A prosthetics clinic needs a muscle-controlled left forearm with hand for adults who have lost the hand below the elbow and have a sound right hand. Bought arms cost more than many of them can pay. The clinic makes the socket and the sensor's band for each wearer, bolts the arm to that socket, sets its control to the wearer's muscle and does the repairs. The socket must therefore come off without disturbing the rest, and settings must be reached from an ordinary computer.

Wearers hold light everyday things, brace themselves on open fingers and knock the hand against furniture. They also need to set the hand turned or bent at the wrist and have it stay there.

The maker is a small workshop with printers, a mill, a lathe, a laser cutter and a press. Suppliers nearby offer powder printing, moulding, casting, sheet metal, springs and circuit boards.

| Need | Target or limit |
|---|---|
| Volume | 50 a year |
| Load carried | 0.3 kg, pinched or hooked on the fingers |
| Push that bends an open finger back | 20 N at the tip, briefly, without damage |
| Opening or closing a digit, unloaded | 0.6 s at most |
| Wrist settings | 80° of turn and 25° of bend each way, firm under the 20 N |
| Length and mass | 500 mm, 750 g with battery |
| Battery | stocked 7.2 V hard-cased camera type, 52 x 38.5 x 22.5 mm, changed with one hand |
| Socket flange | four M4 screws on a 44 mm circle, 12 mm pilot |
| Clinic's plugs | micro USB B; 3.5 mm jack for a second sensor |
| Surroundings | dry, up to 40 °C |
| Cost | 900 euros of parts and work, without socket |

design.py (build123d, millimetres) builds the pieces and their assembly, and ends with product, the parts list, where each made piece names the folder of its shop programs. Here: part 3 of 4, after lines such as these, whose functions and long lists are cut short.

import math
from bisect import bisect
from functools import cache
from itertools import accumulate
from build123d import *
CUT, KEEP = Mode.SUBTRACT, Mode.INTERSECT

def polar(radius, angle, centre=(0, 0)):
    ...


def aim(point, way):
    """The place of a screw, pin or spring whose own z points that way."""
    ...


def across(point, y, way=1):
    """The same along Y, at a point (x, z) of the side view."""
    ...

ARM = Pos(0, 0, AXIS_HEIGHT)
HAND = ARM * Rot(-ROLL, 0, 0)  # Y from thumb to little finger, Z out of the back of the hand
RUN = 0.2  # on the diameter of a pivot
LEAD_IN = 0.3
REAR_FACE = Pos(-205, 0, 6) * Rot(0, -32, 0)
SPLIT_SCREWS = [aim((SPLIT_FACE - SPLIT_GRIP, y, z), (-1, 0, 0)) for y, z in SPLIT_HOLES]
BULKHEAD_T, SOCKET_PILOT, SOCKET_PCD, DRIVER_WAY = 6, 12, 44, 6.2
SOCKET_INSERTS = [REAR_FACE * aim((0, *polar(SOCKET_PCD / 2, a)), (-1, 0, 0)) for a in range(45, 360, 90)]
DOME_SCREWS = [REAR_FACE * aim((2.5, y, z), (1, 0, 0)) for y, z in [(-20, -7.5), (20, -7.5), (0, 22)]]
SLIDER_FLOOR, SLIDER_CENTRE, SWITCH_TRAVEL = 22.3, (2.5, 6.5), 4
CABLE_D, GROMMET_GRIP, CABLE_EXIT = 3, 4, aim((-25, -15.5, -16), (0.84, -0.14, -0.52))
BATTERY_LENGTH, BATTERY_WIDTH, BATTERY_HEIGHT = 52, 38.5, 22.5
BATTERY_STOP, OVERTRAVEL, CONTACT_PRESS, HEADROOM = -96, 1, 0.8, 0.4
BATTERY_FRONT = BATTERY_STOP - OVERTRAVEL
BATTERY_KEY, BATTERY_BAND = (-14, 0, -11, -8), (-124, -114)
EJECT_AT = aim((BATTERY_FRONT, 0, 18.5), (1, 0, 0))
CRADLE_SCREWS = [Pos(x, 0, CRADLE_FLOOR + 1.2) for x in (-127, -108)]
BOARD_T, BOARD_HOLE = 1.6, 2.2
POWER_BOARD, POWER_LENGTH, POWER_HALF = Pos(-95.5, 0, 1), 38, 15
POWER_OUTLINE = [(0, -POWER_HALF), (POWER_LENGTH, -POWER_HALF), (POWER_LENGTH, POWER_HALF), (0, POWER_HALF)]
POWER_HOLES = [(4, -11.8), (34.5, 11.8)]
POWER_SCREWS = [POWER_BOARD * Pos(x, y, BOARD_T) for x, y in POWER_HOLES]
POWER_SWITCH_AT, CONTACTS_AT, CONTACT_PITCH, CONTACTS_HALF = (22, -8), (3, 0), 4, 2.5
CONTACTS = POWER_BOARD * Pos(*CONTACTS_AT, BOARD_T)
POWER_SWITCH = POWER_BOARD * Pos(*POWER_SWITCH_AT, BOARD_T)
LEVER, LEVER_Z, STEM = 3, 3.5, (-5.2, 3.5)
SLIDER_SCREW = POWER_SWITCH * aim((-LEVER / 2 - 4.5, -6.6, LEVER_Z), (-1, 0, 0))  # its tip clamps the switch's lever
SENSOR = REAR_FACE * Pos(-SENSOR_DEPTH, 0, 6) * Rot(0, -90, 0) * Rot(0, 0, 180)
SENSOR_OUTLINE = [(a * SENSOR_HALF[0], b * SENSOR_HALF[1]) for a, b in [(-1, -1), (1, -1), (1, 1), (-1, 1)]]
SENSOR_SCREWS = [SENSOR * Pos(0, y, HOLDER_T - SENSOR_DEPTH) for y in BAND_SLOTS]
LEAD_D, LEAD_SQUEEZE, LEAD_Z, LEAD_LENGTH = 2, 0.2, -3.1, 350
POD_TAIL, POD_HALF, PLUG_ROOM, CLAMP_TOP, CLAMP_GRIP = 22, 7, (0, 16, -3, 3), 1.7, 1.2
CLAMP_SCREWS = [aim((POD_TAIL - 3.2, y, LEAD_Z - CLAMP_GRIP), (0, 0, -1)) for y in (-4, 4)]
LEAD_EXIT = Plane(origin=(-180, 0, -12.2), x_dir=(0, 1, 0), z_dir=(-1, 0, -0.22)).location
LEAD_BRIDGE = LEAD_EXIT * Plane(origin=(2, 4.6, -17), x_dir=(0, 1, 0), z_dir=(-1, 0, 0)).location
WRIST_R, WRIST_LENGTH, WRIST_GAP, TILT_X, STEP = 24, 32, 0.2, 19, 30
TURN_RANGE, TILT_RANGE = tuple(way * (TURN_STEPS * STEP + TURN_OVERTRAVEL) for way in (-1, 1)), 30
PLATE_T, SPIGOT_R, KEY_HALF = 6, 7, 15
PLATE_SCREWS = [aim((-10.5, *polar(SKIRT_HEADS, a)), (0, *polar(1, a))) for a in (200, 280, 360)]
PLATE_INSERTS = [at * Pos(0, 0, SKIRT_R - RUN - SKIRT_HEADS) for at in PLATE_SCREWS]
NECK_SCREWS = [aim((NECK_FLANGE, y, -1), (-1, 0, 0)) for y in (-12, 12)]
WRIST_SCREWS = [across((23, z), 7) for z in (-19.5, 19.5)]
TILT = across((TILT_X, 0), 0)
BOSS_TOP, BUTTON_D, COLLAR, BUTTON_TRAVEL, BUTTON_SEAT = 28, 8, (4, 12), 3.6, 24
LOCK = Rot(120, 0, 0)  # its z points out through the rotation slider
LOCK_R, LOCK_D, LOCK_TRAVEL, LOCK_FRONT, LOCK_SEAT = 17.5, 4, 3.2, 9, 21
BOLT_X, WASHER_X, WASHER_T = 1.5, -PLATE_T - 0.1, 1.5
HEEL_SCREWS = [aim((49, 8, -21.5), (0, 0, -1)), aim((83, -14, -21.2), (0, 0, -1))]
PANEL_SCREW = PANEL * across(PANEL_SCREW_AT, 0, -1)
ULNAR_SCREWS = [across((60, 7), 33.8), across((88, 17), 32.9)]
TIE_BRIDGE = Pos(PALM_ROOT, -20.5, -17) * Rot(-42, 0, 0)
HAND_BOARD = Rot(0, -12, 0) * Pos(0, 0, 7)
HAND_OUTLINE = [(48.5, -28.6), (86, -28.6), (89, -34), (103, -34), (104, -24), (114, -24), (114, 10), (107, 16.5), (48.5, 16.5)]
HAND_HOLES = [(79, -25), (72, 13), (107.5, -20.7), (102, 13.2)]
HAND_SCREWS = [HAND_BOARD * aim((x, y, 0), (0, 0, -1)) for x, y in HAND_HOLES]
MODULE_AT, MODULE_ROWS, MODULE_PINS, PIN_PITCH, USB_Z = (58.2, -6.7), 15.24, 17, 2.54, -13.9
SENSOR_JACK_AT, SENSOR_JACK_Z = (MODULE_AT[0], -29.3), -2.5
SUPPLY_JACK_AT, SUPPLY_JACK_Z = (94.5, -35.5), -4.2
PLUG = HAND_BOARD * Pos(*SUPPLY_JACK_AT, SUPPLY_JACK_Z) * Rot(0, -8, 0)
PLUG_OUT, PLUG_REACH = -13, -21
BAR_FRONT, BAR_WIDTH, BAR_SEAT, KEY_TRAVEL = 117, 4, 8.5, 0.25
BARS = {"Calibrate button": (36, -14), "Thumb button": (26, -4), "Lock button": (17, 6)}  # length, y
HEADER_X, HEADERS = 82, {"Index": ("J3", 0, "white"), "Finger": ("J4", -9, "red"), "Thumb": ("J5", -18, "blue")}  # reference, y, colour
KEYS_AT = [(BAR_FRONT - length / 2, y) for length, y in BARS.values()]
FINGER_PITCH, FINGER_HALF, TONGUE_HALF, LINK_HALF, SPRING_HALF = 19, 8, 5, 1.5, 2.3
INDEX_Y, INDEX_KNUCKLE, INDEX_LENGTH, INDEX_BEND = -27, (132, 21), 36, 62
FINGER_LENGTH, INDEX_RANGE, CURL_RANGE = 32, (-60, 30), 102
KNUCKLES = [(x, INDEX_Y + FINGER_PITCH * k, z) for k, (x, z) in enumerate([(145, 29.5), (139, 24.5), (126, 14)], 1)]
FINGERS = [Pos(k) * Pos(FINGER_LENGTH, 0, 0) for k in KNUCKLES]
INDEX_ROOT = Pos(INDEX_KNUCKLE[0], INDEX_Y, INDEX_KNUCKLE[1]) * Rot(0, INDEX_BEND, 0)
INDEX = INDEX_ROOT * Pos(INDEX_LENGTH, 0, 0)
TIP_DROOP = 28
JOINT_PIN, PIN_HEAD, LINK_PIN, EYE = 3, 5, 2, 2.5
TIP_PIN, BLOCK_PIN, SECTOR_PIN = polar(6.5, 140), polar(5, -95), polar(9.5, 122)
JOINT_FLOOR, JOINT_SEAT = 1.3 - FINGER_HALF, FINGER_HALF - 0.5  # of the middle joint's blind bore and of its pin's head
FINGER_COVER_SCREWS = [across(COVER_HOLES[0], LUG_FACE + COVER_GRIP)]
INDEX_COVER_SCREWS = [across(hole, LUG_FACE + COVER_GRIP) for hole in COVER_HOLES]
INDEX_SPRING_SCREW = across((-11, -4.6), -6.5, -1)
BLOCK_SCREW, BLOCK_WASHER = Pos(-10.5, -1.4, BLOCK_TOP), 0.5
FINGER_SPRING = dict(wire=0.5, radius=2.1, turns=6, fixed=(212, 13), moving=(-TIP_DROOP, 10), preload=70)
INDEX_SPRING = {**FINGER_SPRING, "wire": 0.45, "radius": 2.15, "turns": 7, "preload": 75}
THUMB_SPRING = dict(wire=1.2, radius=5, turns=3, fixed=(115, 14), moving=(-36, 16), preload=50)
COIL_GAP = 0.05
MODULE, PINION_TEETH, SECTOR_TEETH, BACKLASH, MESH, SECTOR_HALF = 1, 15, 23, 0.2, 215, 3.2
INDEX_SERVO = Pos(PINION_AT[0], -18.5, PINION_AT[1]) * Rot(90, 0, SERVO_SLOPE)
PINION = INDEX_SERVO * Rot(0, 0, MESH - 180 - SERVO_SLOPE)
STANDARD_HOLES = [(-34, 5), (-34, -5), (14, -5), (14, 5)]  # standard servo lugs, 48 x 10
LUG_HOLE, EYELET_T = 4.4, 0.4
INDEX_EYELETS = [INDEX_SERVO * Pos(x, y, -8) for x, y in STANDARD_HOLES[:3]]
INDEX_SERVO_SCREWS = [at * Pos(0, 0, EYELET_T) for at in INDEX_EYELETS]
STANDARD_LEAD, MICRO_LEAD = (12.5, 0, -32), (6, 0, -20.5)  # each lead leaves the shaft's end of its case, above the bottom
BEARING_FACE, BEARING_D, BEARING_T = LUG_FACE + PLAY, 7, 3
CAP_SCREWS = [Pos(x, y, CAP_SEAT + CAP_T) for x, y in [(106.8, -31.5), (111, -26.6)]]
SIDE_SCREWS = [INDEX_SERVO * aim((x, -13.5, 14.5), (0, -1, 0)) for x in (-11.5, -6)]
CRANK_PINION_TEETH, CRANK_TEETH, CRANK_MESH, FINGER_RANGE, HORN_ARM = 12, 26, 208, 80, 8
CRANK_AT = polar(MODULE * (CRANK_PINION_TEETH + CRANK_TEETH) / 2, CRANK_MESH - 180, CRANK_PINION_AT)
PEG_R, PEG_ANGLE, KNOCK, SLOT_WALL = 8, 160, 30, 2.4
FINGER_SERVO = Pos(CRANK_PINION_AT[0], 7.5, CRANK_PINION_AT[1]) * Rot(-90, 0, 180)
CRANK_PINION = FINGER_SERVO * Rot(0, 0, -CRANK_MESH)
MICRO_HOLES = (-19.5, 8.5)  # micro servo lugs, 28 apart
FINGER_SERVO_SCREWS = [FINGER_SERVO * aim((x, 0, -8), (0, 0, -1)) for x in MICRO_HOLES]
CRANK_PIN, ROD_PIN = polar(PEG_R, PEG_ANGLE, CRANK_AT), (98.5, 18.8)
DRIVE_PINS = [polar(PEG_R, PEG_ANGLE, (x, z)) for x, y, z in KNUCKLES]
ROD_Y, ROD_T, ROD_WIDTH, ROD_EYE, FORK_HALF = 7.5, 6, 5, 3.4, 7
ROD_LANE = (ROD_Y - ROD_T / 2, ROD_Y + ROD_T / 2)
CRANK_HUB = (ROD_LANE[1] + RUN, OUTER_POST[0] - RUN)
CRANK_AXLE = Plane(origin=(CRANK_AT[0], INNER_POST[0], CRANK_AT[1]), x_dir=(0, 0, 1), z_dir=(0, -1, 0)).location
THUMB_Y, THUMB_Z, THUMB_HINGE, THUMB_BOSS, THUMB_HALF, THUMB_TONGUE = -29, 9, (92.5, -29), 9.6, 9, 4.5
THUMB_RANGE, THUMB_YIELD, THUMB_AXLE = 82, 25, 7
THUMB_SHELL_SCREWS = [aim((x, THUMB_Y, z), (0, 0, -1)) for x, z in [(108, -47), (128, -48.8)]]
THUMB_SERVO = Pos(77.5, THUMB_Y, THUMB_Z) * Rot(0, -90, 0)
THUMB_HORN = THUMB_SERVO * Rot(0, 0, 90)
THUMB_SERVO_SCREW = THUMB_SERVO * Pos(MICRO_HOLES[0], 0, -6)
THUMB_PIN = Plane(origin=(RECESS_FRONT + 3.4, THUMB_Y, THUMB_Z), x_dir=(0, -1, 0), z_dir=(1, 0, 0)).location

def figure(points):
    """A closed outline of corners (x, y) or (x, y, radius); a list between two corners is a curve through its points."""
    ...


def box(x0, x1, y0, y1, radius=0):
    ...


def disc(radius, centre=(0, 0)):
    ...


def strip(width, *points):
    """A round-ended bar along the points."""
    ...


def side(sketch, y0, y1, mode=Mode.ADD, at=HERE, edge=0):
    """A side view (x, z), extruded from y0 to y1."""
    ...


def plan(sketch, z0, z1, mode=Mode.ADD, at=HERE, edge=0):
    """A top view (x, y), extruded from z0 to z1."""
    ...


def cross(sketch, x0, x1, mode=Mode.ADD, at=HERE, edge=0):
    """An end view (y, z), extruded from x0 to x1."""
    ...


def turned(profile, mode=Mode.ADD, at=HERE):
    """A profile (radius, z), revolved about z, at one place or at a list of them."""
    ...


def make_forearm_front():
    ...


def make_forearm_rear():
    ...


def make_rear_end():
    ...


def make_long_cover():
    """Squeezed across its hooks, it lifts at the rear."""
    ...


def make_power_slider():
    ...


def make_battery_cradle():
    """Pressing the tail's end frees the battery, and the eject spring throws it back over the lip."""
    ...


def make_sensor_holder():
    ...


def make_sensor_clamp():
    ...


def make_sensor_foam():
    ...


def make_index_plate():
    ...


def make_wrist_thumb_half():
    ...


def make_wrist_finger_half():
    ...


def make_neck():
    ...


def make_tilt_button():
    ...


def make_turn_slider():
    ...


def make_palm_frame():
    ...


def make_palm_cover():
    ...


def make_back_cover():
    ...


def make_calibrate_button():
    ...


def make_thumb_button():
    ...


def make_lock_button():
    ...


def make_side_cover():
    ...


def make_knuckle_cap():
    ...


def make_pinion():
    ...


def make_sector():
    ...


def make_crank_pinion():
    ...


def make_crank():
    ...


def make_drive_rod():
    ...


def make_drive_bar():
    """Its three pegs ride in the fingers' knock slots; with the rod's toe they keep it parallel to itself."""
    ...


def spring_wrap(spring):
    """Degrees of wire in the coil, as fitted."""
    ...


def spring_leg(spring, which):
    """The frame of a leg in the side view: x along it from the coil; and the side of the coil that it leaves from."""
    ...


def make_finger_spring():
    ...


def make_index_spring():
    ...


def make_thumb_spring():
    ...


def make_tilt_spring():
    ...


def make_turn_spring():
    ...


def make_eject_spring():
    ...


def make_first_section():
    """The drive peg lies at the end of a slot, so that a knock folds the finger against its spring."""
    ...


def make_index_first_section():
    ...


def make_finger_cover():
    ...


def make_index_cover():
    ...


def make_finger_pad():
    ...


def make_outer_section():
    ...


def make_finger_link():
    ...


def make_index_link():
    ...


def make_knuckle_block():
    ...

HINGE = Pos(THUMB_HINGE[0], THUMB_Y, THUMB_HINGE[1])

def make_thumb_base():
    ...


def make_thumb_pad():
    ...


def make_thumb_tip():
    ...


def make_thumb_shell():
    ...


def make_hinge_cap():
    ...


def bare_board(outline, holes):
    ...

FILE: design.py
def make_hand_board():
    return bare_board(HAND_OUTLINE, HAND_HOLES)


def make_power_board():
    return bare_board(POWER_OUTLINE, POWER_HOLES)


def make_sensor_board():
    return bare_board(SENSOR_OUTLINE, [])


# ---------------------------------------------------------------- bought units

def make_index_servo():
    """Standard size, 40 x 20 x 36; the shaft stands on z = 0."""
    with BuildPart() as part:
        plan(box(-30, 10, -10, 10, 2), -36, -1.5, edge=0.6)
        plan(disc(6.5), -1.5, 0)
        plan(box(-37, 17, -9, 9, 2) - [disc(LUG_HOLE / 2, hole) for hole in STANDARD_HOLES], -10.5, -8)
        cross(box(-3, 3, STANDARD_LEAD[2] - 1.8, STANDARD_LEAD[2] + 1.8, 1), 10, STANDARD_LEAD[0])  # the lead's boot
        plan(disc(2.95), -6, 0, CUT)
    return part.part


def micro_servo(holes):
    """Micro size, 23 x 12 x 23, with a lug at each of those holes."""
    with BuildPart() as part:
        plan(box(-17, 6, -6, 6, 1.2), -23, -4, edge=0.4)
        plan(disc(5.7) + strip(5.6, (0, 0), (-7, 0)), -4, 0)
        for x in holes:
            plan(box(*sorted((-5, x + math.copysign(2.2, x))), -5.8, 5.8, 1) - disc(1.1, (x, 0)), -8, -6)
        plan(disc(2.45), -4, 0, CUT)
    return part.part


def make_finger_servo():
    return micro_servo(MICRO_HOLES)


def make_thumb_servo():
    return micro_servo(MICRO_HOLES[:1])


def servo_shaft(d, inside, outside, thread):
    with BuildPart() as part:
        turned([(0, -inside), (d / 2, -inside), (d / 2, outside - LEAD_IN), (d / 2 - LEAD_IN, outside), (thread / 2, outside), (thread / 2, -2), (0, -2)])
    return part.part


def standard_arm(grown=0.0):
    return disc(4.3 + grown) + strip(4 + 2 * grown, (-4, 0), (4, 0))


def micro_arm(grown=0.0):
    return disc(3.5 + grown) + strip(4.4 + 2 * grown, (0, 0), (HORN_ARM, 0))


def stub_arms(grown=0.0):
    return disc(3.5 + grown) + strip(3.6 + 2 * grown, (-3.4, 0), (3.4, 0))


def make_standard_horn():
    with BuildPart() as part:
        plan(disc(4.3), 0.8, 3)
        plan(standard_arm() - disc(1.35), 3, 5)
        plan(disc(2.89), 0, 4, CUT)  # 5.8 spline
    return part.part


def micro_horn(arms):
    with BuildPart() as part:
        plan(disc(3.5), 0.5, 3)
        plan(arms - disc(1.1), 3, 4.5)
        plan(disc(2.39), 0, 3.5, CUT)  # 4.8 spline
    return part.part


def make_micro_horn():
    return micro_horn(micro_arm() - disc(1, (HORN_ARM, 0)))


def make_stub_horn():
    return micro_horn(stub_arms())


def make_battery():
    with BuildPart() as part:
        cross(box(-BATTERY_WIDTH / 2, BATTERY_WIDTH / 2, 0, BATTERY_HEIGHT, 4), -BATTERY_LENGTH, 0)
        plan(box(*BATTERY_KEY), 0, 2, CUT)
    return part.part


def make_battery_contacts():
    with BuildPart() as part:
        plan(box(-CONTACTS_HALF, CONTACTS_HALF, -7, 7), 0, 6)
    return part.part


def make_contact_leaf():
    """Free, it stands CONTACT_PRESS beyond the latched battery's face; it is drawn part of that way into it."""
    tip, t = BATTERY_FRONT - CONTACT_PRESS / 2 - CONTACTS.position.X, 0.3
    with BuildPart() as part:
        side(figure([(-CONTACTS_HALF, 0.4), (tip, 4), (tip, 4.8), (tip + 1, 5.8), (tip + 1 + t, 5.7), (tip + t, 4.7), (tip + t, 4.1), (-CONTACTS_HALF, 0.9)]), -1, 1)
    return part.part


def make_power_switch():
    with BuildPart() as part:
        plan(box(-4.5, 4.5 + SWITCH_TRAVEL, -3.3, 3.3), 0, 7)
        side(box(-3, 3 + SWITCH_TRAVEL, 1, 6), -2.3, 1, CUT)
        side(box(-LEVER / 2, LEVER / 2 + SWITCH_TRAVEL, 1.9, 5.1), -4, 0, CUT)
    return part.part


def make_switch_lever():
    with BuildPart() as part:
        side(box(-3, 3, 1.05, 5.95), -2.25, 0.95)
        side(box(-LEVER / 2, LEVER / 2, LEVER_Z - LEVER / 2, LEVER_Z + LEVER / 2), -8.5, 0)
    return part.part


def make_key_switch():
    with BuildPart() as part:
        plan(box(-3, 3, -3, 3), 0, 3.5)
        turned([(0, 2 - KEY_TRAVEL), (2.25, 2 - KEY_TRAVEL), (2.25, 3), (1.8, 3), (1.8, 3.5), (0, 3.5)], CUT)
    return part.part


def make_key_plunger():
    with BuildPart() as part:
        turned([(0, 2), (2.2, 2), (2.2, 3), (1.75, 3), (1.75, 5), (0, 5)])
    return part.part


def make_controller():
    """A 48 x 18 module that hangs under the board on two headers; its micro USB B socket looks toward -y."""
    with BuildPart() as part:
        plan(box(-8.9, 8.9, -24, 24, 1), -12.6, -11)
        for x in (-MODULE_ROWS / 2, MODULE_ROWS / 2):
            plan(box(x - 1.25, x + 1.25, -MODULE_PINS * PIN_PITCH / 2, MODULE_PINS * PIN_PITCH / 2), -11, 0)
        plan(Rot(0, 0, 45) * box(-3.5, 3.5, -3.5, 3.5), -13.5, -12.6)
        plan(box(-3, 3, 14, 18), -14.4, -12.6)
        side(box(-3.75, 3.75, USB_Z - 1.3, USB_Z + 1.3, 0.8), -25.3, -19.5)
        side(box(-3.45, 3.45, USB_Z - 0.95, USB_Z + 0.95, 0.6) - box(-2.5, 2.5, USB_Z - 0.1, USB_Z + 0.5), -25.3, -21, CUT)
    return part.part


def make_sensor_jack():
    with BuildPart() as part:
        plan(box(-3, 3, 0, 12), 2 * SENSOR_JACK_Z, 0)
        side(disc(2.45, (0, SENSOR_JACK_Z)), -2.5, 0)
        side(disc(1.8, (0, SENSOR_JACK_Z)), -2.5, 11.5, CUT)  # 3.5 mm jack
    return part.part


def make_supply_jack():
    with BuildPart() as part:
        plan(box(-4, 4, 0, 11), -8, 0)
        side(disc(2.25, (0, SUPPLY_JACK_Z)), 0, 9.5, CUT)  # 4.5 x 3.0 barrel
    return part.part


def make_supply_plug():
    ribs = [p for k in range(5) for p in [(3.3 - k / 5, 10.6 + 2 * k), (3.3 - k / 5, 11.8 + 2 * k), (2, 11.8 + 2 * k), (2, 12.6 + 2 * k)]]
    with BuildPart() as part:
        turned([(0, 9.5), (1.9, 9.5), (2.25, 9), (2.25, 0), (4.4, 0), (4.4, PLUG_OUT - 4.3, 2), (0, PLUG_OUT - 4.3)], at=across((0, 0), 0))
        turned([(0, 0), (4, 0), (3.6, 10.6), *ribs, (2, -PLUG_REACH), (0, -PLUG_REACH)], at=aim((0, PLUG_OUT, 0), (-1, 0, 0)))
    return part.part


def grommet(d):
    """For a cable of that diameter, in a hole twice as wide."""
    with BuildPart() as part:
        turned([(d / 2, -7), (d - 0.4, -7), (d + 0.6, -4.5), (d + 0.6, -GROMMET_GRIP), (d, -GROMMET_GRIP), (d, 0), (d + 0.9, 0), (d + 0.9, 1), (d / 2, 1)])
    return part.part


# ---------------------------------------------------------------- standard parts

def pan_screw(d, length, head, height, point):
    with BuildPart() as part:
        turned([(0, -length), (d / 2 - point / 2, -length), (d / 2, point - length), (d / 2, 0), (head / 2, 0), (head / 2, height, height / 2), (0, height)])
        plan(box(-0.55 * d, 0.55 * d, -0.12 * d, 0.12 * d) + box(-0.12 * d, 0.12 * d, -0.55 * d, 0.55 * d), 0.4 * height, height, CUT)
    return part.part


def tapping_screw(d, length):
    return pan_screw(d, length, 1.9 * d, 0.83 * d, 0.8 * d)


def machine_screw(d, length):
    return pan_screw(d, length, 2 * d, 0.82 * d, 0.12 * d)


def dowel(d, length, hollow=0):
    with BuildPart() as part:
        plan(disc(d / 2), 0, length)
        chamfer(part.edges().filter_by(GeomType.CIRCLE), d / 12)
        if hollow:
            plan(disc(hollow / 2), 0, length, CUT)
    return part.part


def knurled_pin(length, start, end):
    """Knurled from start to end; the crests stand 0.1 proud and cut into the plastic, and are drawn as fitted"""
    with BuildPart() as part:
        add(dowel(JOINT_PIN, length))
        for angle in range(0, 360, 30):
            plan(figure([polar(JOINT_PIN / 2 - 0.12, angle), polar(JOINT_PIN / 2 + 0.1, angle - 10), polar(JOINT_PIN / 2 + 0.1, angle + 10)]), start, end, CUT)
    return part.part


def headed_pin(length, start, end):
    """The same with a flat head, which bears on z = 0; start and end count from the tip."""
    with BuildPart() as part:
        add(Pos(0, 0, -length) * knurled_pin(length + 0.5, start, end))
        plan(disc(PIN_HEAD / 2), 0, 0.8)
    return part.part


def tube(inner, outer, length):
    with BuildPart() as part:
        plan(disc(outer / 2) - disc(inner / 2), 0, length)
    return part.part


def insert(d, length):
    with BuildPart() as part:
        plan(disc(d / 2 + 0.5) - disc(d / 2), -length, 0)
    return part.part


def make_wrist_bolt():
    with BuildPart() as part:
        turned([(0, -16), (2, -16), (2.5, -15.5), (2.5, 0), (0, 0)])
        plan(figure([polar(4.6, a) for a in range(30, 390, 60)]), 0, 3.5)
    return part.part


def make_plate_screw():
    with BuildPart() as part:
        turned([(0, -8), (1.2, -8), (1.5, -7.7), (1.5, -1.86), (3.36, 0), (0, 0)])
        plan(figure([polar(1.15, a) for a in range(0, 360, 60)]), -1.2, 0, CUT)
    return part.part


def make_servo_eyelet():
    with BuildPart() as part:
        turned([(1.55, -2.3), (LUG_HOLE / 2 - 0.05, -2.3), (LUG_HOLE / 2 - 0.05, 0), (3.1, 0), (3.1, EYELET_T), (1.55, EYELET_T)])
    return part.part


def make_wrist_nut():
    with BuildPart() as part:
        plan(figure([polar(4.6, a) for a in range(30, 390, 60)]) - disc(2.5), 0, 4.7)
        plan(disc(3.6) - disc(2.5), 4.7, 6.2)
    return part.part


if __name__ == "__main__":
    tap = {size: tapping_screw(*size) for size in [(1.7, 4.5), (2, 6.5), (2, 8), (2.9, 9.5), (2.9, 13), (2.9, 16), (2.9, 19)]}
    knuckle_pin, joint_pin = knurled_pin(16, 13.8, 16), headed_pin(14, 11.8, 14)
    plate_screw, plate_insert, socket_insert = make_plate_screw(), insert(3, 4), insert(4, BULKHEAD_T)
    eyelet, washer, finger_pad, contact_leaf = make_servo_eyelet(), tube(3.2, 7, BLOCK_WASHER), make_finger_pad(), make_contact_leaf()
    spring_pin = {length: dowel(LINK_PIN, length, 1.2) for length in (6, 10)}
    block, first, cover, finger_link = make_knuckle_block(), make_first_section(), make_finger_cover(), make_finger_link()
    outer, finger_spring = make_outer_section(), make_finger_spring()
    key_switch, key_plunger, inner_ring, outer_ring = make_key_switch(), make_key_plunger(), tube(JOINT_PIN, 4.3, BEARING_T), tube(4.36, BEARING_D, BEARING_T)
    DIGITS = [*FINGERS, INDEX]
    ON_BOARD = HAND * HAND_BOARD
    BEARINGS = [HAND * across(INDEX_KNUCKLE, INDEX_Y + way * BEARING_FACE, way) for way in (1, -1)]
    THUMB_AXLE_AT = HAND * HINGE * across((0, 0), 0)
    ALONG = Rot(0, 90, 0)

    assembly = Compound(children=[
        ARM * make_forearm_front(),  # Forearm front-1
        ARM * make_forearm_rear(),  # Forearm rear-1
        ARM * REAR_FACE * make_rear_end(),  # Rear end-1
        ARM * make_long_cover(),  # Long cover-1
        ARM * make_power_slider(),  # Power slider-1
        ARM * SLIDER_SCREW * tap[1.7, 4.5],  # Slider screw-1
        ARM * make_battery_cradle(),  # Battery cradle-1
        ARM * EJECT_AT * make_eject_spring(),  # Eject spring-1
        ARM * Pos(BATTERY_FRONT, 0, 0) * make_battery(),  # Battery-1
        ARM * POWER_BOARD * make_power_board(),  # Power board-1
        ARM * CONTACTS * make_battery_contacts(),  # Battery contacts-1
        *[ARM * CONTACTS * Pos(0, k * CONTACT_PITCH, 0) * contact_leaf for k in (-1, 0, 1)],  # Contact leaf
        ARM * POWER_SWITCH * make_power_switch(),  # Power switch-1
        ARM * POWER_SWITCH * make_switch_lever(),  # Switch lever-1
        ARM * SENSOR * Pos(0, 0, -BOARD_T) * make_sensor_board(),  # Sensor board-1
        ARM * SENSOR * make_sensor_holder(),  # Sensor holder-1
        ARM * SENSOR * make_sensor_foam(),  # Sensor foam-1
        ARM * SENSOR * make_sensor_clamp(),  # Sensor clamp-1
        *[ARM * SENSOR * at * tap[1.7, 4.5] for at in CLAMP_SCREWS],  # Clamp screw
        ARM * LEAD_EXIT * grommet(LEAD_D),  # Lead grommet-1
        ARM * CABLE_EXIT * grommet(CABLE_D),  # Grommet-1
        ARM * make_index_plate(),  # Index plate-1
        *[ARM * at * plate_insert for at in PLATE_INSERTS],  # Plate insert
        *[ARM * at * plate_screw for at in PLATE_SCREWS],  # Plate screw
        *[ARM * at * socket_insert for at in SOCKET_INSERTS],  # Socket insert
        *[ARM * at * tap[2.9, 16] for at in SPLIT_SCREWS],  # Forearm screw
        *[ARM * at * tap[2, 8] for at in DOME_SCREWS],  # End screw
        *[ARM * at * tap[2, 6.5] for at in CRADLE_SCREWS + POWER_SCREWS + SENSOR_SCREWS],  # Fitting screw

        HAND * make_wrist_thumb_half(),  # Wrist thumb half-1
        HAND * make_wrist_finger_half(),  # Wrist finger half-1
        HAND * make_neck(),  # Neck-1
        HAND * TILT * make_tilt_button(),  # Tilt button-1
        HAND * TILT * Pos(0, 0, COLLAR[1]) * make_tilt_spring(),  # Tilt spring-1
        HAND * LOCK * make_turn_slider(),  # Turn slider-1
        HAND * LOCK * Pos(LOCK_FRONT, 0, LOCK_R) * ALONG * make_turn_spring(),  # Turn spring-1
        HAND * Pos(BOLT_X, 0, 0) * ALONG * make_wrist_bolt(),  # Wrist bolt-1
        HAND * aim((WASHER_X, 0, 0), (-1, 0, 0)) * tube(5.3, 20, WASHER_T),  # Wrist washer-1
        HAND * aim((WASHER_X - WASHER_T, 0, 0), (-1, 0, 0)) * make_wrist_nut(),  # Wrist nut-1
        *[HAND * at * tap[2.9, 16] for at in WRIST_SCREWS],  # Wrist screw
        *[HAND * at * tap[2.9, 13] for at in NECK_SCREWS],  # Neck screw

        HAND * make_palm_frame(),  # Palm frame-1
        HAND * make_palm_cover(),  # Palm cover-1
        HAND * make_back_cover(),  # Back cover-1
        HAND * make_side_cover(),  # Side cover-1
        HAND * make_knuckle_cap(),  # Knuckle cap-1
        *[HAND * at * tap[2, 6.5] for at in [PANEL_SCREW, *ULNAR_SCREWS, *HEEL_SCREWS]],  # Cover screw
        *[HAND * at * tap[2.9, 9.5] for at in CAP_SCREWS],  # Cap screw
        *[HAND * at * tap[2, 8] for at in SIDE_SCREWS],  # Side screw
        ON_BOARD * make_hand_board(),  # Hand board-1
        ON_BOARD * Pos(*MODULE_AT) * make_controller(),  # Controller-1
        ON_BOARD * Pos(*SENSOR_JACK_AT) * make_sensor_jack(),  # Sensor jack-1
        ON_BOARD * Pos(*SUPPLY_JACK_AT) * make_supply_jack(),  # Supply jack-1
        HAND * PLUG * make_supply_plug(),  # Supply plug-1
        *[ON_BOARD * Pos(x, y, BOARD_T) * key_switch for x, y in KEYS_AT],  # Key switch
        *[ON_BOARD * Pos(x, y, BOARD_T) * key_plunger for x, y in KEYS_AT],  # Key plunger
        ON_BOARD * make_calibrate_button(),  # Calibrate button-1
        ON_BOARD * make_thumb_button(),  # Thumb button-1
        ON_BOARD * make_lock_button(),  # Lock button-1
        *[HAND * at * tap[2, 6.5] for at in HAND_SCREWS],  # Board screw

        HAND * INDEX_SERVO * make_index_servo(),  # Index servo-1
        HAND * INDEX_SERVO * servo_shaft(5.8, 6, 4, 2.5),  # Index servo shaft-1
        HAND * PINION * make_standard_horn(),  # Standard horn-1
        HAND * PINION * make_pinion(),  # Pinion-1
        HAND * PINION * Pos(0, 0, 8) * machine_screw(2.5, 8),  # Pinion screw-1
        HAND * FINGER_SERVO * make_finger_servo(),  # Finger servo-1
        HAND * FINGER_SERVO * servo_shaft(4.8, 4, 3.5, 2),  # Finger servo shaft-1
        HAND * THUMB_SERVO * make_thumb_servo(),  # Thumb servo-1
        HAND * THUMB_SERVO * servo_shaft(4.8, 4, 3.5, 2),  # Thumb servo shaft-1
        HAND * THUMB_HORN * make_micro_horn(),  # Micro horn-1
        HAND * CRANK_PINION * make_stub_horn(),  # Stub horn-1
        *[HAND * at * Pos(0, 0, z) * machine_screw(2, 6) for at, z in [(CRANK_PINION, 5.5), (THUMB_HORN, 6)]],  # Horn screw
        *[HAND * at * eyelet for at in INDEX_EYELETS],  # Servo eyelet
        *[HAND * at * tap[2.9, 9.5] for at in INDEX_SERVO_SCREWS],  # Lug screw
        *[HAND * at * tap[2, 8] for at in [*FINGER_SERVO_SCREWS, THUMB_SERVO_SCREW]],  # Servo screw
        HAND * CRANK_PINION * make_crank_pinion(),  # Crank pinion-1
        HAND * Pos(CRANK_AT[0], 0, CRANK_AT[1]) * make_crank(),  # Crank-1
        HAND * CRANK_AXLE * headed_pin(20, 17, 20),  # Crank axle-1
        HAND * across(CRANK_PIN, ROD_LANE[0] - RUN, -1) * headed_pin(16, 0, 6),  # Crank pin-1
        HAND * Pos(0, ROD_LANE[0], 0) * make_drive_rod(),  # Drive rod-1
        HAND * across(ROD_PIN, ROD_Y + FORK_HALF) * joint_pin,  # Rod pin-1
        HAND * make_drive_bar(),  # Drive bar-1

        *[HAND * Pos(at) * block for at in KNUCKLES],  # Knuckle block
        *[HAND * Pos(at) * BLOCK_SCREW * washer for at in KNUCKLES],  # Knuckle washer
        *[HAND * Pos(at) * BLOCK_SCREW * Pos(0, 0, BLOCK_WASHER) * tap[2.9, 19] for at in KNUCKLES],  # Knuckle screw
        *[HAND * Pos(at) * across((0, 0), -FINGER_HALF) * knuckle_pin for at in KNUCKLES],  # Knuckle pin
        *[HAND * Pos(at) * across(BLOCK_PIN, -TONGUE_HALF) * spring_pin[10] for at in KNUCKLES],  # Block pin
        *[HAND * at * first for at in FINGERS],  # First section
        *[HAND * at * cover for at in FINGERS],  # Finger cover
        *[HAND * at * finger_link for at in FINGERS],  # Finger link
        *[HAND * at * outer for at in DIGITS],  # Outer section
        *[HAND * at * Rot(0, TIP_DROOP, 0) * finger_pad for at in DIGITS],  # Finger pad
        *[HAND * at * finger_spring for at in FINGERS],  # Finger spring
        HAND * INDEX * make_index_spring(),  # Index spring-1
        *[HAND * at * across((0, 0), JOINT_SEAT) * joint_pin for at in DIGITS],  # Joint pin
        *[HAND * at * across(TIP_PIN, -TONGUE_HALF) * spring_pin[10] for at in DIGITS],  # Link pin
        *[HAND * at * FINGER_COVER_SCREWS[0] * tap[1.7, 4.5] for at in FINGERS],  # Finger screw
        *[HAND * INDEX * at * tap[1.7, 4.5] for at in [*INDEX_COVER_SCREWS, INDEX_SPRING_SCREW]],  # Finger screw
        HAND * INDEX * make_index_first_section(),  # Index first section-1
        HAND * INDEX * make_index_cover(),  # Index cover-1
        HAND * INDEX * make_index_link(),  # Index link-1
        HAND * INDEX_ROOT * make_sector(),  # Sector-1
        HAND * INDEX_ROOT * across(SECTOR_PIN, -3) * spring_pin[6],  # Sector pin-1
        HAND * INDEX_ROOT * across((0, 0), -9) * knurled_pin(18, 6, 12),  # Index shaft-1
        *[at * inner_ring for at in BEARINGS],  # Bearing inner ring
        *[at * outer_ring for at in BEARINGS],  # Bearing outer ring

        HAND * make_thumb_base(),  # Thumb base-1
        HAND * make_thumb_tip(),  # Thumb tip-1
        HAND * make_thumb_shell(),  # Thumb shell-1
        HAND * make_thumb_pad(),  # Thumb pad-1
        HAND * HINGE * Pos(0, 1.1, 0) * make_thumb_spring(),  # Thumb spring-1
        THUMB_AXLE_AT * make_hinge_cap(),  # Hinge cap-1
        THUMB_AXLE_AT * Pos(0, 0, THUMB_HALF - 1.8) * tap[2, 8],  # Thumb screw-1

        *[HAND * at * tap[2, 8] for at in THUMB_SHELL_SCREWS],  # Thumb screw
        HAND * THUMB_PIN * headed_pin(6, 3, 6),  # Thumb pin-1
    ])

    def spot(frame, x=0, y=0, z=0):
        return list((frame * Pos(x, y, z)).position)

    def way(frame, x=0, y=0, z=0):
        return list((frame * Pos(x, y, z)).position - frame.position)

    def copies(name, *numbers):
        return [f"{name}-{n}" for n in numbers]

    def ones(*names):
        return [f"{name}-1" for name in names]

    def hinge(name, on, moves, frame, point=(0, 0), **more):
        return {"name": name, "type": "hinge", "on": on, "moves": moves, "at": spot(frame, point[0], 0, point[1]), "axis": ACROSS, **more}

    def slide(name, on, moves, frame, axis, travel, **more):
        return {"name": name, "type": "slide", "on": on, "moves": moves, "at": spot(frame), "axis": axis, "range": [0, travel], **more}

    def legs(copy, spring, frame, fixed, moving):
        half = spring_wrap(spring) / 720 * (spring["wire"] + COIL_GAP)
        tips = [spot(frame * Pos(0, hand * half, 0) * Plane.XZ.location * at, length) for at, length, hand in (spring_leg(spring, leg) for leg in ("fixed", "moving"))]
        return {"copy": copy, "from": [fixed, tips[0]], "to": [moving, tips[1]]}

    def put(names, side=None, travel=25, **more):
        return {"put": names if isinstance(names, list) else [names], **({"from": side, "travel": travel} if side else {}), **more}

    def group(name, *steps):
        return {"group": name, "steps": list(steps)}

    def made(name, material="ABS", finish="#1c1d1f plastic", **more):
        return {name: {"folder": name.lower().replace(" ", "_"), "material": material, "finish": finish, **more}}

    def unit(what, finish, grams, **more):
        return {"bought": what, "finish": finish, "grams": grams, **more}

    def tapped(d, pitch, top):
        return [{"male": False, "d": d, "pitch": pitch, "from": [0, 0, top], "to": [0, 0, -2]}]

    AHEAD, BEHIND, ABOVE = [1, 0, 0], [-1, 0, 0], [0, 0, 1]
    ACROSS, THUMBWARD, DORSAL, PALMAR = way(HAND, y=1), way(HAND, y=-1), way(HAND, z=1), way(HAND, z=-1)
    OVER_BOARD, UNDER_BOARD = way(ON_BOARD, z=1), way(ON_BOARD, z=-1)
    THREE = list(enumerate(zip(("middle", "ring", "little"), (HAND * at for at in FINGERS), (HAND * Pos(at) for at in KNUCKLES)), 1))
    FIRST = {k: f"First section-{k}" for k in (1, 2, 3)}
    KEYS = list(enumerate(zip(BARS, KEYS_AT), 1))
    PRINTED = ["Forearm front", "Forearm rear", "Rear end", "Long cover", "Power slider", "Battery cradle", "Sensor holder", "Sensor clamp", "Index plate",
               "Wrist thumb half", "Wrist finger half", "Palm cover", "Back cover", "Side cover", *BARS, "First section", "Finger cover", "Finger link",
               "Drive rod", "Outer section", "Index first section", "Index cover", "Index link", "Thumb base", "Thumb tip", "Thumb shell", "Hinge cap"]
    SINTERED = ["Neck", "Tilt button", "Turn slider", "Palm frame", "Knuckle cap", "Knuckle block", "Pinion", "Sector", "Crank pinion", "Crank", "Drive bar"]
    STANDARD = {"Forearm screw": "TAPPING 2.9x16", "End screw": "TAPPING 2x8", "Plate screw": "ISO10642 M3x8", "Plate insert": "INSERT M3x4",
                "Socket insert": "INSERT M4x6", "Cap screw": "TAPPING 2.9x9.5", "Lug screw": "TAPPING 2.9x9.5",
                "Fitting screw": "TAPPING 2x6.5", "Wrist screw": "TAPPING 2.9x16", "Neck screw": "TAPPING 2.9x13",
                "Cover screw": "TAPPING 2x6.5", "Side screw": "TAPPING 2x8", "Board screw": "TAPPING 2x6.5", "Servo screw": "TAPPING 2x8",
                "Knuckle screw": "TAPPING 2.9x19", "Finger screw": "TAPPING 1.7x4.5", "Thumb screw": "TAPPING 2x8", "Pinion screw": "ISO7045 M2.5x8",
                "Horn screw": "ISO7045 M2x6", "Wrist bolt": "ISO4017 M5x16", "Wrist nut": "ISO7040 M5",  # horn and pinion screws have a nylon locking patch
                "Slider screw": "TAPPING 1.7x4.5", "Clamp screw": "TAPPING 1.7x4.5",
                "Bearing inner ring": "BEARING 683", "Bearing outer ring": "BEARING 683"}
    INDEX_MOTOR = "standard servo 40 x 20 x 36, 5 V, 0.5 N m, 180 deg of travel, 50 rpm"
    FINGER_MOTOR = "metal-geared micro servo 23 x 12 x 23, 5 V, 0.2 N m, 180 deg of travel, 100 rpm"
    THUMB_MOTOR = FINGER_MOTOR + ", one lug trimmed"
    SLIDE_SWITCH, TACT_SWITCH = "slide switch 30 V 5 A with detent, 4 mm travel", "tactile switch 6 x 6 x 5, 12 V 50 mA, 1.6 N, spring return"
    CONNECTOR = "battery connector with 3 gold-plated leaf contacts, 2.8 mm proud when free, 2.3 mm of travel, 3 A"
    PEG, ONTO_PEG = across(polar(PEG_R, PEG_ANGLE), -7), [way(HAND, y=2.8), [70, 0, 0]]
    GEARING, CRANK_GEARING = SECTOR_TEETH / PINION_TEETH, CRANK_TEETH / CRANK_PINION_TEETH
    WRIST_LOCKED = {"wrist turn": 0, "wrist tilt": 0}  # the fingers work at any locked step of the wrist

    def fingertip(k, at, link, spring):
        """The outer section with its link and spring, slid into the first section along the spring's leg."""
        return [group(f"fingertip {k}", put(f"Outer section-{k}"), put(f"Finger pad-{k}", way(at * Rot(0, TIP_DROOP, 0), z=-1)),
                      put(spring, way(at * Rot(0, TIP_DROOP, 0), x=-1)), put(link, way(at, x=-1, z=-0.3)), put(f"Link pin-{k}", ACROSS)),
                put(f"@fingertip {k}", path=[way(at * Rot(0, 180 - FINGER_SPRING["fixed"][0], 0), x=14), way(at, x=45)]), put(f"Joint pin-{k}", ACROSS)]

    def servo_lead(name, frame, at, via, holds, amps):
        """The flat lead that a servo comes with, shortened, held down clear of the linkage and crimped into a keyed JST PH housing."""
        reference, y, colour = HEADERS[name]
        return {"name": f"{name} servo lead", "after": "Palm cover-1",
                "ends": {"servo": {"on": f"{name} servo-1", "by": "lead", "at": spot(frame, *at), "out": way(frame, x=1), "row": way(frame, y=1)},
                         "board": {"board": "Hand board-1", "ref": reference, "keyed": f"{colour} housing in a {colour} header"}},
                "holds": holds, "runs": [{"via": ["servo", *via, "board"], "cover": "bonded"}],
                "wires": [[net, f"servo.{k}", f"board.{k}", f"AWG28 silicone {colour}", load] for k, (net, colour, load) in
                          enumerate([(f"{name.upper()}_RETURN", "brown", amps), (f"{name.upper()}_5V", "red", amps), (name.upper(), "orange", 0.01)], 1)]}

    def tape(on, frame, at, along):
        return {"by": "tape", "on": on, "at": spot(frame, *at), "along": way(frame, *along)}

    def spots(frame, *points):
        return [spot(frame, *point) for point in points]

    # Rails: 7.2 V from the battery, through a 2.6 A resettable fuse and the power switch, to the converter on the power board;
    #        5 V 3 A from the converter through the outside cable to the hand board. The switch cuts all drives. The hand's inlet has
    #        a 3 A fuse, a transistor that cuts off above 5.7 V and stands 30 V, and a clamp, so that a foreign charger does no harm;
    #        VCC, 4.8 V 50 mA, from there through a Schottky diode to the controller, so that USB feeds the controller alone.
    # Each servo's fuse holds its stall current at 40 C and trips on a short. The controller reads a shunt in its return, at 5 mA a count,
    #        and eases a blocked digit off to its rated current.
    # Index servo: 0.35 A rated, 1.06 A at stall, fuse F1 (holds 1.35 A, trips at 2.7), pulses from D2, current to A3, header J3, index servo lead.
    # Finger servo: 0.19 A rated, 0.55 A at stall, fuse F2 (holds 0.75 A, trips at 1.5), pulses from D5, current to A2, header J4, finger servo lead.
    # Thumb servo: 0.19 A rated, 0.55 A at stall, fuse F3 (holds 0.75 A, trips at 1.5), pulses from D8, current to A1, header J5, thumb servo lead.
    # Muscle sensor: 12 mA behind a 0.1 A fuse, the power board and the outside cable
    #        to a 10 k load on the controller's own ground, A11. A second sensor plugs into the jack, A0, which has the same load and filter.
    STANDARD_CASE, MICRO_CASE = HAND * INDEX_SERVO, HAND * FINGER_SERVO
    LEAD_COIL = [(-11.5 - 4 * math.sin(math.pi * k / 23), *polar(13.5, 215 - 45 * k)) for k in range(23)]  # the parked sensor's lead
    HARNESSES = [
        servo_lead("Index", STANDARD_CASE, STANDARD_LEAD,
                   [23, *spots(STANDARD_CASE, (15, 3.5, -32.6), (11.5, 9.5, -32.4)), "corner", 29, spot(STANDARD_CASE, -12, 11.2, -29), "side",
                    62, *spots(HAND, (86, -3, 7), (76, -4, 1), (66, -4, 1), (64, 0, 3), (74, 0, 4), (80, 0, 8))],
                   {"corner": tape("Index servo-1", STANDARD_CASE, (3, 11.2, -31.5), (-1, 0, 0)), "side": tape("Index servo-1", STANDARD_CASE, (-20, 11.2, -20), (-1, 0, 1))}, 1.06),
        servo_lead("Finger", MICRO_CASE, MICRO_LEAD,
                   [26, *spots(HAND, (52, -10, -7.5), (52, -5.5, -3), (56, -6.5, -0.3)), "top", 68, *spots(HAND, (74, -8, 2), (86, -8, 8), (96, -8, 15), (92, -9, 20), (86, -10, 10))],
                   {"top": tape("Finger servo-1", HAND, (63, -7.5, -0.8), (1, 0, 0))}, 0.55),
        servo_lead("Thumb", HAND * THUMB_SERVO, MICRO_LEAD,  # its tie passes through the way of the crank's axle, and over the wall above
                   [55, *spots(HAND, (98, -24, 22), (97, -16, 16), (88, -15, 8)), "tie", 62, *spots(HAND, (72, -14, 3), (62, -17, 1), (56, -14, 2), (62, -11, 4), (72, -12, 8), (79, -16, 11))],
                   {"tie": {"tie": "Palm frame-1", "at": spot(HAND, CRANK_AT[0], -16, 6.3), "along": way(HAND, -1, 0.15)}}, 0.55),
        {"name": "Outside cable", "after": "Grommet-1",
         "ends": {"board": {"board": "Power board-1", "ref": "J2", "fitted_in_place": True},
                  "plug": {"on": "Supply jack-1", "drawn": "Supply plug-1", "by": "barrel 3", "at": spot(HAND * PLUG, PLUG_REACH, PLUG_OUT), "out": way(HAND * PLUG, x=-1),
                           "after": "Supply plug-1"}},
         "holds": {"grommet": {"by": "Grommet-1", "at": spot(ARM * CABLE_EXIT, z=-3), "along": way(CABLE_EXIT, z=1)},
                   "tie": {"tie": "Palm frame-1", "at": spot(HAND * TIE_BRIDGE, -3.5 - CABLE_D / 2), "along": way(HAND * TIE_BRIDGE, y=-1), "after": "Supply plug-1"}},
         "runs": [["board", 104, *(spot(ARM, *p) for p in [(-40, -4, 9), (-28, 4, 8), (-36, 14, 2), (-48, 8, -6), (-46, -6, -9)]), "grommet",
                   103, spot(HAND, 0, -4, -31), spot(HAND, 22, 0, -33), spot(HAND, 35, -9, -27), "tie",
                   58, spot(HAND, 41, -35, -6), spot(HAND, 52, -44, 3), "plug"]],
         "cables": [{"kind": "3x0.2 flex cable", "d": CABLE_D, "from": "board", "to": "plug",
                     "cores": [["+5V>INLET", "3", "1", "red", 2.2], ["GND", "1", "2", "black", 2.2], ["MUSCLE", "2", "3", "white", 0.01]]}]},
        {"name": "Sensor lead", "after": "Lead grommet-1",
         "ends": {"sensor": {"board": "Sensor board-1", "ref": "J1", "after": "Sensor board-1"},
                  "board": {"board": "Power board-1", "ref": "J3", "fitted_in_place": True, "after": "@rear"}},
         "holds": {"clamp": {"by": "Sensor clamp-1", "at": spot(ARM * SENSOR, POD_TAIL - 3, 0, LEAD_Z), "along": way(SENSOR, x=1), "after": "Sensor clamp-1"},
                   "grommet": {"by": "Lead grommet-1", "at": spot(ARM * LEAD_EXIT, z=-3), "along": way(LEAD_EXIT, z=-1)},
                   "tie": {"tie": "Forearm rear-1", "at": spot(ARM * LEAD_BRIDGE, -3.5 - LEAD_D / 2), "along": way(LEAD_BRIDGE, y=1)}},
         "runs": [["sensor", 8, "clamp", LEAD_LENGTH, *spots(ARM * REAR_FACE, (-7, -5, -22), *LEAD_COIL, (-9, 11, -14), (-5, 3, -21)), "grommet", 14.4, "tie",
                   130, *spots(ARM, (-152, 8, -9), (-139.5, 16.4, -3.2), (-120, 16.2, -3.4), (-97, 16.2, -2.8), (-82, 17.3, 2), (-76, 16, 12), (-81, 13, 19)), "board"]],
         "cables": [{"kind": "3x0.08 flex cable", "d": LEAD_D, "from": "sensor", "to": "board",
                     "cores": [[net, str(k), str(k), colour, 0.02] for k, (net, colour) in enumerate([("SENSOR_5V", "red"), ("MUSCLE", "white"), ("GND", "black")], 1)]}]},
    ]

    product = {
        "name": "Myoelectric prosthetic arm with hand",
        "yearly": 50,
        "stands": False,
        "mounted": ["Forearm rear-1"],  # bolted to the socket by its bulkhead; socket and sensor band are made to measure and left off
        "pieces": {
            **{name: piece for printed in PRINTED for name, piece in made(printed).items()},
            **{name: piece for sintered in SINTERED for name, piece in made(sintered, "PA12").items()},
            **made("Hand board", "FR4", "black"), **made("Power board", "FR4", "green"), **made("Sensor board", "FR4", "green"),
            **made("Sensor foam", "foam", "black rubber"),
            **made("Finger spring", "stainless spring steel 301", "stainless steel", flexible=True),
            **made("Index spring", "stainless spring steel 301", "stainless steel", flexible=True),
            **made("Finger pad", "rubber NBR", "black rubber"), **made("Thumb pad", "rubber NBR", "black rubber"),
            **made("Eject spring", "stainless steel 304", "stainless steel"),
            **made("Thumb spring", "stainless spring steel 301", "stainless steel"),
            **made("Tilt spring", "stainless steel 304", "stainless steel"), **made("Turn spring", "stainless steel 304", "stainless steel"),
            **{name: {"bought": size} for name, size in STANDARD.items()},
            **{name: {"bought": STANDARD[name], "finish": "blackened steel"} for name in ("Finger screw", "Cover screw", "Thumb screw", "Side screw", "Servo screw", "Neck screw",
                                                                                         "Cap screw", "Plate screw")},
            "Knuckle washer": {"bought": "ISO7089 M3", "finish": "brass"},
            "Servo eyelet": unit("flanged servo eyelet 4.3 x 3.1 x 2.7", "brass", 0.2, material="brass C260"),
            **{name: unit(f"coiled spring pin ISO 8750 2 x {length}", "blackened steel", 0.016 * length, material="spring steel")
               for name, length in [("Sector pin", 6), ("Block pin", 10), ("Link pin", 10)]},
            "Knuckle pin": unit("hinge pin 3 x 16, straight knurl at one end", "steel", 0.88, material="stainless steel 304"),
            **{name: unit(f"flat-head hinge pin 3 x {length}, straight knurl {where}", "steel", 0.12 + 0.055 * length, material="stainless steel 304")
               for name, length, where in [("Thumb pin", 6, "under the head"), ("Joint pin", 14, "under the head"), ("Rod pin", 14, "under the head"),
                                           ("Crank axle", 20, "under the head"), ("Crank pin", 16, "at the tip")]},
            "Index shaft": unit("ground pin 3 m6 x 18, straight knurl in the middle", "steel", 1, material="stainless steel 304"),
            "Wrist washer": unit("large washer 5.3 x 20 x 1.5", "stainless steel", 3.4, material="stainless steel 304"),
            "Battery": unit("lithium-ion camera battery 7.2 V 2200 mAh with protection circuit and thermistor, in a hard case with a keyway", "dark grey plastic", 85),
            "Battery contacts": unit(CONNECTOR, "black plastic", 0.9), "Contact leaf": unit(CONNECTOR, "brass", 0.03, material="phosphor bronze", flexible=True),
            "Power switch": unit(SLIDE_SWITCH, "zinc steel", 2), "Switch lever": unit(SLIDE_SWITCH, "black plastic", 0.3),
            "Key switch": unit(TACT_SWITCH, "zinc steel", 0.25), "Key plunger": unit(TACT_SWITCH, "black plastic", 0.05),
            **{name: unit(f"barbed sleeve grommet that grips a {d} mm cable, for a {2 * d} mm hole", "black rubber", grams, material="rubber")
               for name, d, grams in [("Grommet", CABLE_D, 0.3), ("Lead grommet", LEAD_D, 0.15)]},
            "Controller": unit("Arduino Micro controller module 5 V with pin headers", "zinc steel", 9),
            "Sensor jack": unit("3.5 mm stereo jack socket with switch contact", "black plastic", 0.8),
            "Supply jack": unit("DC socket 4.5 x 3.0 with centre pin, 20 V 5 A", "black plastic", 1.5),
            "Supply plug": unit("angled DC plug 4.5 x 3.0 with centre pin, 20 V 5 A", "black plastic", 4),
            "Index servo": unit(INDEX_MOTOR, "black plastic", 40), "Index servo shaft": unit(INDEX_MOTOR, "brass", 2, threads=tapped(2.5, 0.45, 4)),
            "Finger servo": unit(FINGER_MOTOR, "#3a2c1c plastic", 11), "Finger servo shaft": unit(FINGER_MOTOR, "chrome", 1, threads=tapped(2, 0.4, 3.5)),
            "Thumb servo": unit(THUMB_MOTOR, "#3a2c1c plastic", 11), "Thumb servo shaft": unit(THUMB_MOTOR, "chrome", 1, threads=tapped(2, 0.4, 3.5)),
            "Standard horn": unit("nylon horn for a 5.8 mm spline, arms trimmed", "white plastic", 0.2, material="PA6"),
            "Micro horn": unit("nylon horn for a 4.8 mm spline, one arm", "black plastic", 0.15, material="PA6"),
            "Stub horn": unit("nylon horn for a 4.8 mm spline, two arms, trimmed", "black plastic", 0.15, material="PA6"),
        },
        "bodies": {
            "forearm": ["Forearm front-1"],
            "power slider": ones("Power slider", "Switch lever", "Slider screw"),
            "wrist": ones("Wrist thumb half", "Wrist finger half", "Tilt spring", "Turn spring", "Wrist bolt", "Wrist washer", "Wrist nut") + copies("Wrist screw", 1, 2),
            "turn slider": ["Turn slider-1"],
            "tilt button": ["Tilt button-1"],
            "palm": [*ones("Palm frame", "Neck", "Palm cover", "Back cover", "Side cover", "Knuckle cap", "Hand board", "Controller", "Sensor jack", "Supply jack",
                           "Supply plug", "Index servo", "Finger servo", "Thumb servo shaft", "Thumb pin", "Micro horn", "Crank axle"), "Horn screw-2",
                     *copies("Neck screw", 1, 2), *copies("Cover screw", 1, 2, 3, 4, 5), *copies("Cap screw", 1, 2), *copies("Side screw", 1, 2), *copies("Board screw", 1, 2, 3, 4),
                     *copies("Servo screw", 1, 2), *copies("Bearing outer ring", 1, 2),
                     *(f"{name}-{k}" for name in ("Key switch", "Knuckle block", "Knuckle screw", "Knuckle washer", "Block pin", "Servo eyelet", "Lug screw") for k in (1, 2, 3))],
            **{name.lower(): [f"{name}-1", f"Key plunger-{k}"] for k, (name, at) in KEYS},
            "pinion": ones("Pinion", "Index servo shaft", "Standard horn", "Pinion screw"),
            "sector": ["Sector-1", "Index shaft-1", "Sector pin-1", *copies("Bearing inner ring", 1, 2)],
            "index first": ["Index first section-1", "Index cover-1", "Joint pin-4", "Index spring-1", *copies("Finger screw", 4, 5, 6)],
            "index outer": ["Outer section-4", "Finger pad-4", "Link pin-4"],
            "index link": ["Index link-1"],
            "crank pinion": ones("Crank pinion", "Finger servo shaft", "Stub horn", "Horn screw"),
            "crank": ones("Crank", "Crank pin"),
            "drive rod": ["Drive rod-1"],
            "drive bar": ["Drive bar-1", "Rod pin-1"],
            **{f"{name} first": [FIRST[k]] + [f"{piece}-{k}" for piece in ("Finger cover", "Knuckle pin", "Joint pin", "Finger screw", "Finger spring")] for k, (name, at, root) in THREE},
            **{f"{name} outer": [f"Outer section-{k}", f"Finger pad-{k}", f"Link pin-{k}"] for k, (name, at, root) in THREE},
            **{f"{name} link": [f"Finger link-{k}"] for k, (name, at, root) in THREE},
            "thumb base": ["Thumb base-1", "Thumb servo-1", "Servo screw-3", "Thumb spring-1"],
            "thumb tip": ["Thumb tip-1", "Thumb pad-1", "Thumb shell-1", "Hinge cap-1", *copies("Thumb screw", 1, 2, 3)],
        },
        "joins": [
            ["Long cover-1", "Forearm rear-1", "snap"], ["Battery-1", "Battery cradle-1", "snap"], ["Sensor foam-1", "Sensor holder-1", "glue"],
            ["Sensor foam-1", "Sensor board-1", "glue"], ["Thumb pad-1", "Thumb tip-1", "glue"], *[[f"Finger pad-{k}", f"Outer section-{k}", "glue"] for k in (1, 2, 3, 4)],
            *[[name, "Index plate-1", "press"] for name in copies("Plate insert", 1, 2, 3)],  # inserts are pressed in hot
            *[[name, "Forearm rear-1", "press"] for name in copies("Socket insert", 1, 2, 3, 4)], ["Rod pin-1", "Drive bar-1", "press"],
            ["Grommet-1", "Forearm front-1", "snap"], ["Lead grommet-1", "Forearm rear-1", "snap"],
            ["Supply plug-1", "Supply jack-1", "press"],  # held by the socket's contact spring
            *[[part, "Power board-1", "solder"] for part in ones("Battery contacts", "Power switch")],
            *[[part, "Hand board-1", "solder"] for part in ones("Controller", "Sensor jack", "Supply jack") + copies("Key switch", 1, 2, 3)],
            ["Standard horn-1", "Index servo shaft-1", "press"], ["Stub horn-1", "Finger servo shaft-1", "press"], ["Micro horn-1", "Thumb servo shaft-1", "press"],  # splined
            ["Crank pin-1", "Crank-1", "press"], ["Crank axle-1", "Palm frame-1", "press"],
            ["Sector pin-1", "Sector-1", "press"], ["Index shaft-1", "Sector-1", "press"], ["Thumb pin-1", "Palm frame-1", "press"],
            ["Bearing outer ring-1", "Palm frame-1", "press"], ["Bearing outer ring-2", "Knuckle cap-1", "press"],
            *[[f"Bearing inner ring-{k}", "Index shaft-1", "press"] for k in (1, 2)],
            *[[f"Link pin-{k}", f"Outer section-{k}", "press"] for k in (1, 2, 3, 4)], ["Joint pin-4", "Index first section-1", "press"],
            *[[f"{name}-{k}", holder, "press"] for k in (1, 2, 3) for name, holder in
              [("Knuckle pin", FIRST[k]), ("Joint pin", FIRST[k]), ("Block pin", f"Knuckle block-{k}")]],
        ],
        "joints": [
            slide("power", "forearm", "power slider", ARM * POWER_SWITCH * Pos(0, 0, LEVER_Z), AHEAD, SWITCH_TRAVEL, holds_by=["Switch lever-1", "Power switch-1"]),
            {"name": "wrist turn", "type": "hinge", "on": "forearm", "moves": "wrist", "at": spot(ARM, -PLATE_T / 2), "axis": AHEAD, "range": list(TURN_RANGE),
             "after": {"turn lock": LOCK_TRAVEL}, "holds_by": ["Turn slider-1", "Index plate-1"]},
            slide("turn lock", "wrist", "turn slider", HAND * LOCK * Pos(5, 0, LOCK_R), AHEAD, LOCK_TRAVEL),
            slide("tilt lock", "wrist", "tilt button", HAND * TILT, ACROSS, BUTTON_TRAVEL),
            hinge("wrist tilt", "wrist", "palm", HAND, (TILT_X, 0), range=[-TILT_RANGE, TILT_RANGE], after={"tilt lock": BUTTON_TRAVEL}, holds_by=["Tilt button-1", "Neck-1"]),
            *[slide(name.lower(), "palm", name.lower(), ON_BOARD * Pos(*at, BAR_SEAT), UNDER_BOARD, KEY_TRAVEL) for k, (name, at) in KEYS],
            hinge("index knuckle", "palm", "sector", HAND * INDEX_ROOT, range=list(INDEX_RANGE)),
            hinge("index servo", "palm", "pinion", HAND * INDEX_SERVO),
            hinge("index yield", "sector", "index first", HAND * INDEX_ROOT),
            hinge("index middle joint", "index first", "index outer", HAND * INDEX, range=[0, CURL_RANGE], after={**WRIST_LOCKED, "thumb swing": THUMB_RANGE}),
            hinge("index link", "sector", "index link", HAND * INDEX_ROOT, SECTOR_PIN),
            hinge("three fingers", "palm", "crank", HAND * Pos(0, sum(CRANK_HUB) / 2, 0), CRANK_AT, range=[0, FINGER_RANGE], after=WRIST_LOCKED),
            hinge("finger servo", "palm", "crank pinion", HAND * FINGER_SERVO),
            hinge("drive rod", "crank", "drive rod", HAND * Pos(0, ROD_Y, 0), CRANK_PIN),
            hinge("drive bar", "drive rod", "drive bar", HAND * Pos(0, ROD_Y, 0), ROD_PIN),
            *[joint for k, (name, at, root) in THREE for joint in (
                hinge(f"{name} knuckle", "palm", f"{name} first", root), hinge(f"{name} middle joint", f"{name} first", f"{name} outer", at),
                hinge(f"{name} link", "palm", f"{name} link", root, BLOCK_PIN))],
            {"name": "thumb swing", "type": "hinge", "on": "palm", "moves": "thumb base", "at": spot(HAND, 90, THUMB_Y, THUMB_Z), "axis": BEHIND, "range": [0, THUMB_RANGE]},
            hinge("thumb hinge", "thumb base", "thumb tip", HAND * HINGE, range=[0, THUMB_YIELD]),
        ],
        "loops": [
            {"between": ["index link", "index outer"], "at": spot(HAND * INDEX * across(TIP_PIN, 0)), "axis": ACROSS},
            *[{"between": [f"{name} link", f"{name} outer"], "at": spot(at * across(TIP_PIN, 0)), "axis": ACROSS} for k, (name, at, root) in THREE],
            # The pegs lie at the ends of the knock slots, where the finger springs keep them
            *[{"between": ["drive bar", f"{name} first"], "at": spot(root * PEG), "axis": ACROSS} for k, (name, at, root) in THREE],
        ],
        "couples": [{"follows": "index servo", "drive": "index knuckle", "ratio": -GEARING, "between": ["Pinion-1", "Sector-1"]},
                    {"follows": "finger servo", "drive": "three fingers", "ratio": -CRANK_GEARING, "between": ["Crank pinion-1", "Crank-1"]}],
        "stops": [
            *[{"joint": "wrist turn", "at": at, "between": [f"Wrist {half} half-1", "Index plate-1"]} for at, half in zip(TURN_RANGE, ("finger", "finger"))],
            *[{"joint": "wrist tilt", "at": at, "between": ["Neck-1", "Wrist thumb half-1"]} for at in (-TILT_RANGE, TILT_RANGE)],
            {"joint": "index middle joint", "at": 0, "between": ["Outer section-4", "Index first section-1"]},
            {"joint": "thumb hinge", "at": 0, "between": ["Thumb tip-1", "Thumb base-1"]},
            {"joint": "thumb hinge", "at": THUMB_YIELD, "between": ["Thumb shell-1", "Thumb base-1"]},
        ],
        "springs": [
            {"copy": "Tilt spring-1", "from": ["tilt button", spot(HAND * TILT, z=COLLAR[1])], "to": ["wrist", spot(HAND * TILT, z=BUTTON_SEAT)]},
            {"copy": "Turn spring-1", "from": ["turn slider", spot(HAND * LOCK, LOCK_FRONT, 0, LOCK_R)], "to": ["wrist", spot(HAND * LOCK, LOCK_SEAT, 0, LOCK_R)]},
            *[legs(f"Finger spring-{k}", FINGER_SPRING, at, f"{name} first", f"{name} outer") for k, (name, at, root) in THREE],
            legs("Index spring-1", INDEX_SPRING, HAND * INDEX, "index first", "index outer"),
            legs("Thumb spring-1", THUMB_SPRING, HAND * HINGE * Pos(0, 1.1, 0), "thumb base", "thumb tip"),
        ],
        # Rated torques are a third of stall; a pair of printed gears passes on nine tenths.
        "drives": [
            {"joint": "index knuckle", "by": ["Index servo-1", "Index servo shaft-1"], "rated": 0.23, "peak": 0.69, "speed": round(300 / GEARING)},
            {"joint": "three fingers", "by": ["Finger servo-1", "Finger servo shaft-1"], "rated": 0.13, "peak": 0.39, "speed": round(600 / CRANK_GEARING)},
            {"joint": "thumb swing", "by": ["Thumb servo shaft-1", "Thumb servo-1"], "rated": 0.07, "peak": 0.2, "speed": 600},
        ],
        # The rated load is pinched by the index's pad, or hooked on the three fingers at their middle joints
        "tools": [{"on": "Finger pad-4", "at": spot(HAND * INDEX * Rot(0, TIP_DROOP, 0), 30, 0, -4), "payload_kg": 0.3},
                  {"on": "First section-2", "at": spot(HAND * FINGERS[1], -4, 0, -9), "payload_kg": 0.3}],
        "harnesses": HARNESSES,
        "order": [
            *[group(f"{name} finger", put(FIRST[k]), put(f"Finger cover-{k}", DORSAL), put(f"Finger screw-{k}", ACROSS),
                    *fingertip(k, at, f"Finger link-{k}", f"Finger spring-{k}"), put(f"Knuckle block-{k}", BEHIND), put([f"Block pin-{k}", f"Knuckle pin-{k}"], ACROSS))
              for k, (name, at, root) in THREE],
            group("three fingers", put("Drive bar-1"),
                  put("@middle finger", path=ONTO_PEG, turn={"at": spot(HAND * across(DRIVE_PINS[0], 0)), "axis": ACROSS, "angle": -50}),
                  put("@ring finger", path=ONTO_PEG), put("@little finger", path=ONTO_PEG)),
            group("index", put("Index first section-1"), *fingertip(4, HAND * INDEX, "Index link-1", "Index spring-1"), put("Sector-1", way(HAND * INDEX, x=-1)),
                  put(["Sector pin-1", "Index shaft-1"], ACROSS), put("Index cover-1", way(HAND * INDEX, x=-1, z=0.68)), put(copies("Finger screw", 4, 5), ACROSS),
                  put("Finger screw-6", THUMBWARD), put(["Bearing inner ring-1", "Bearing outer ring-1"], ACROSS), put(["Bearing inner ring-2", "Bearing outer ring-2"], THUMBWARD)),
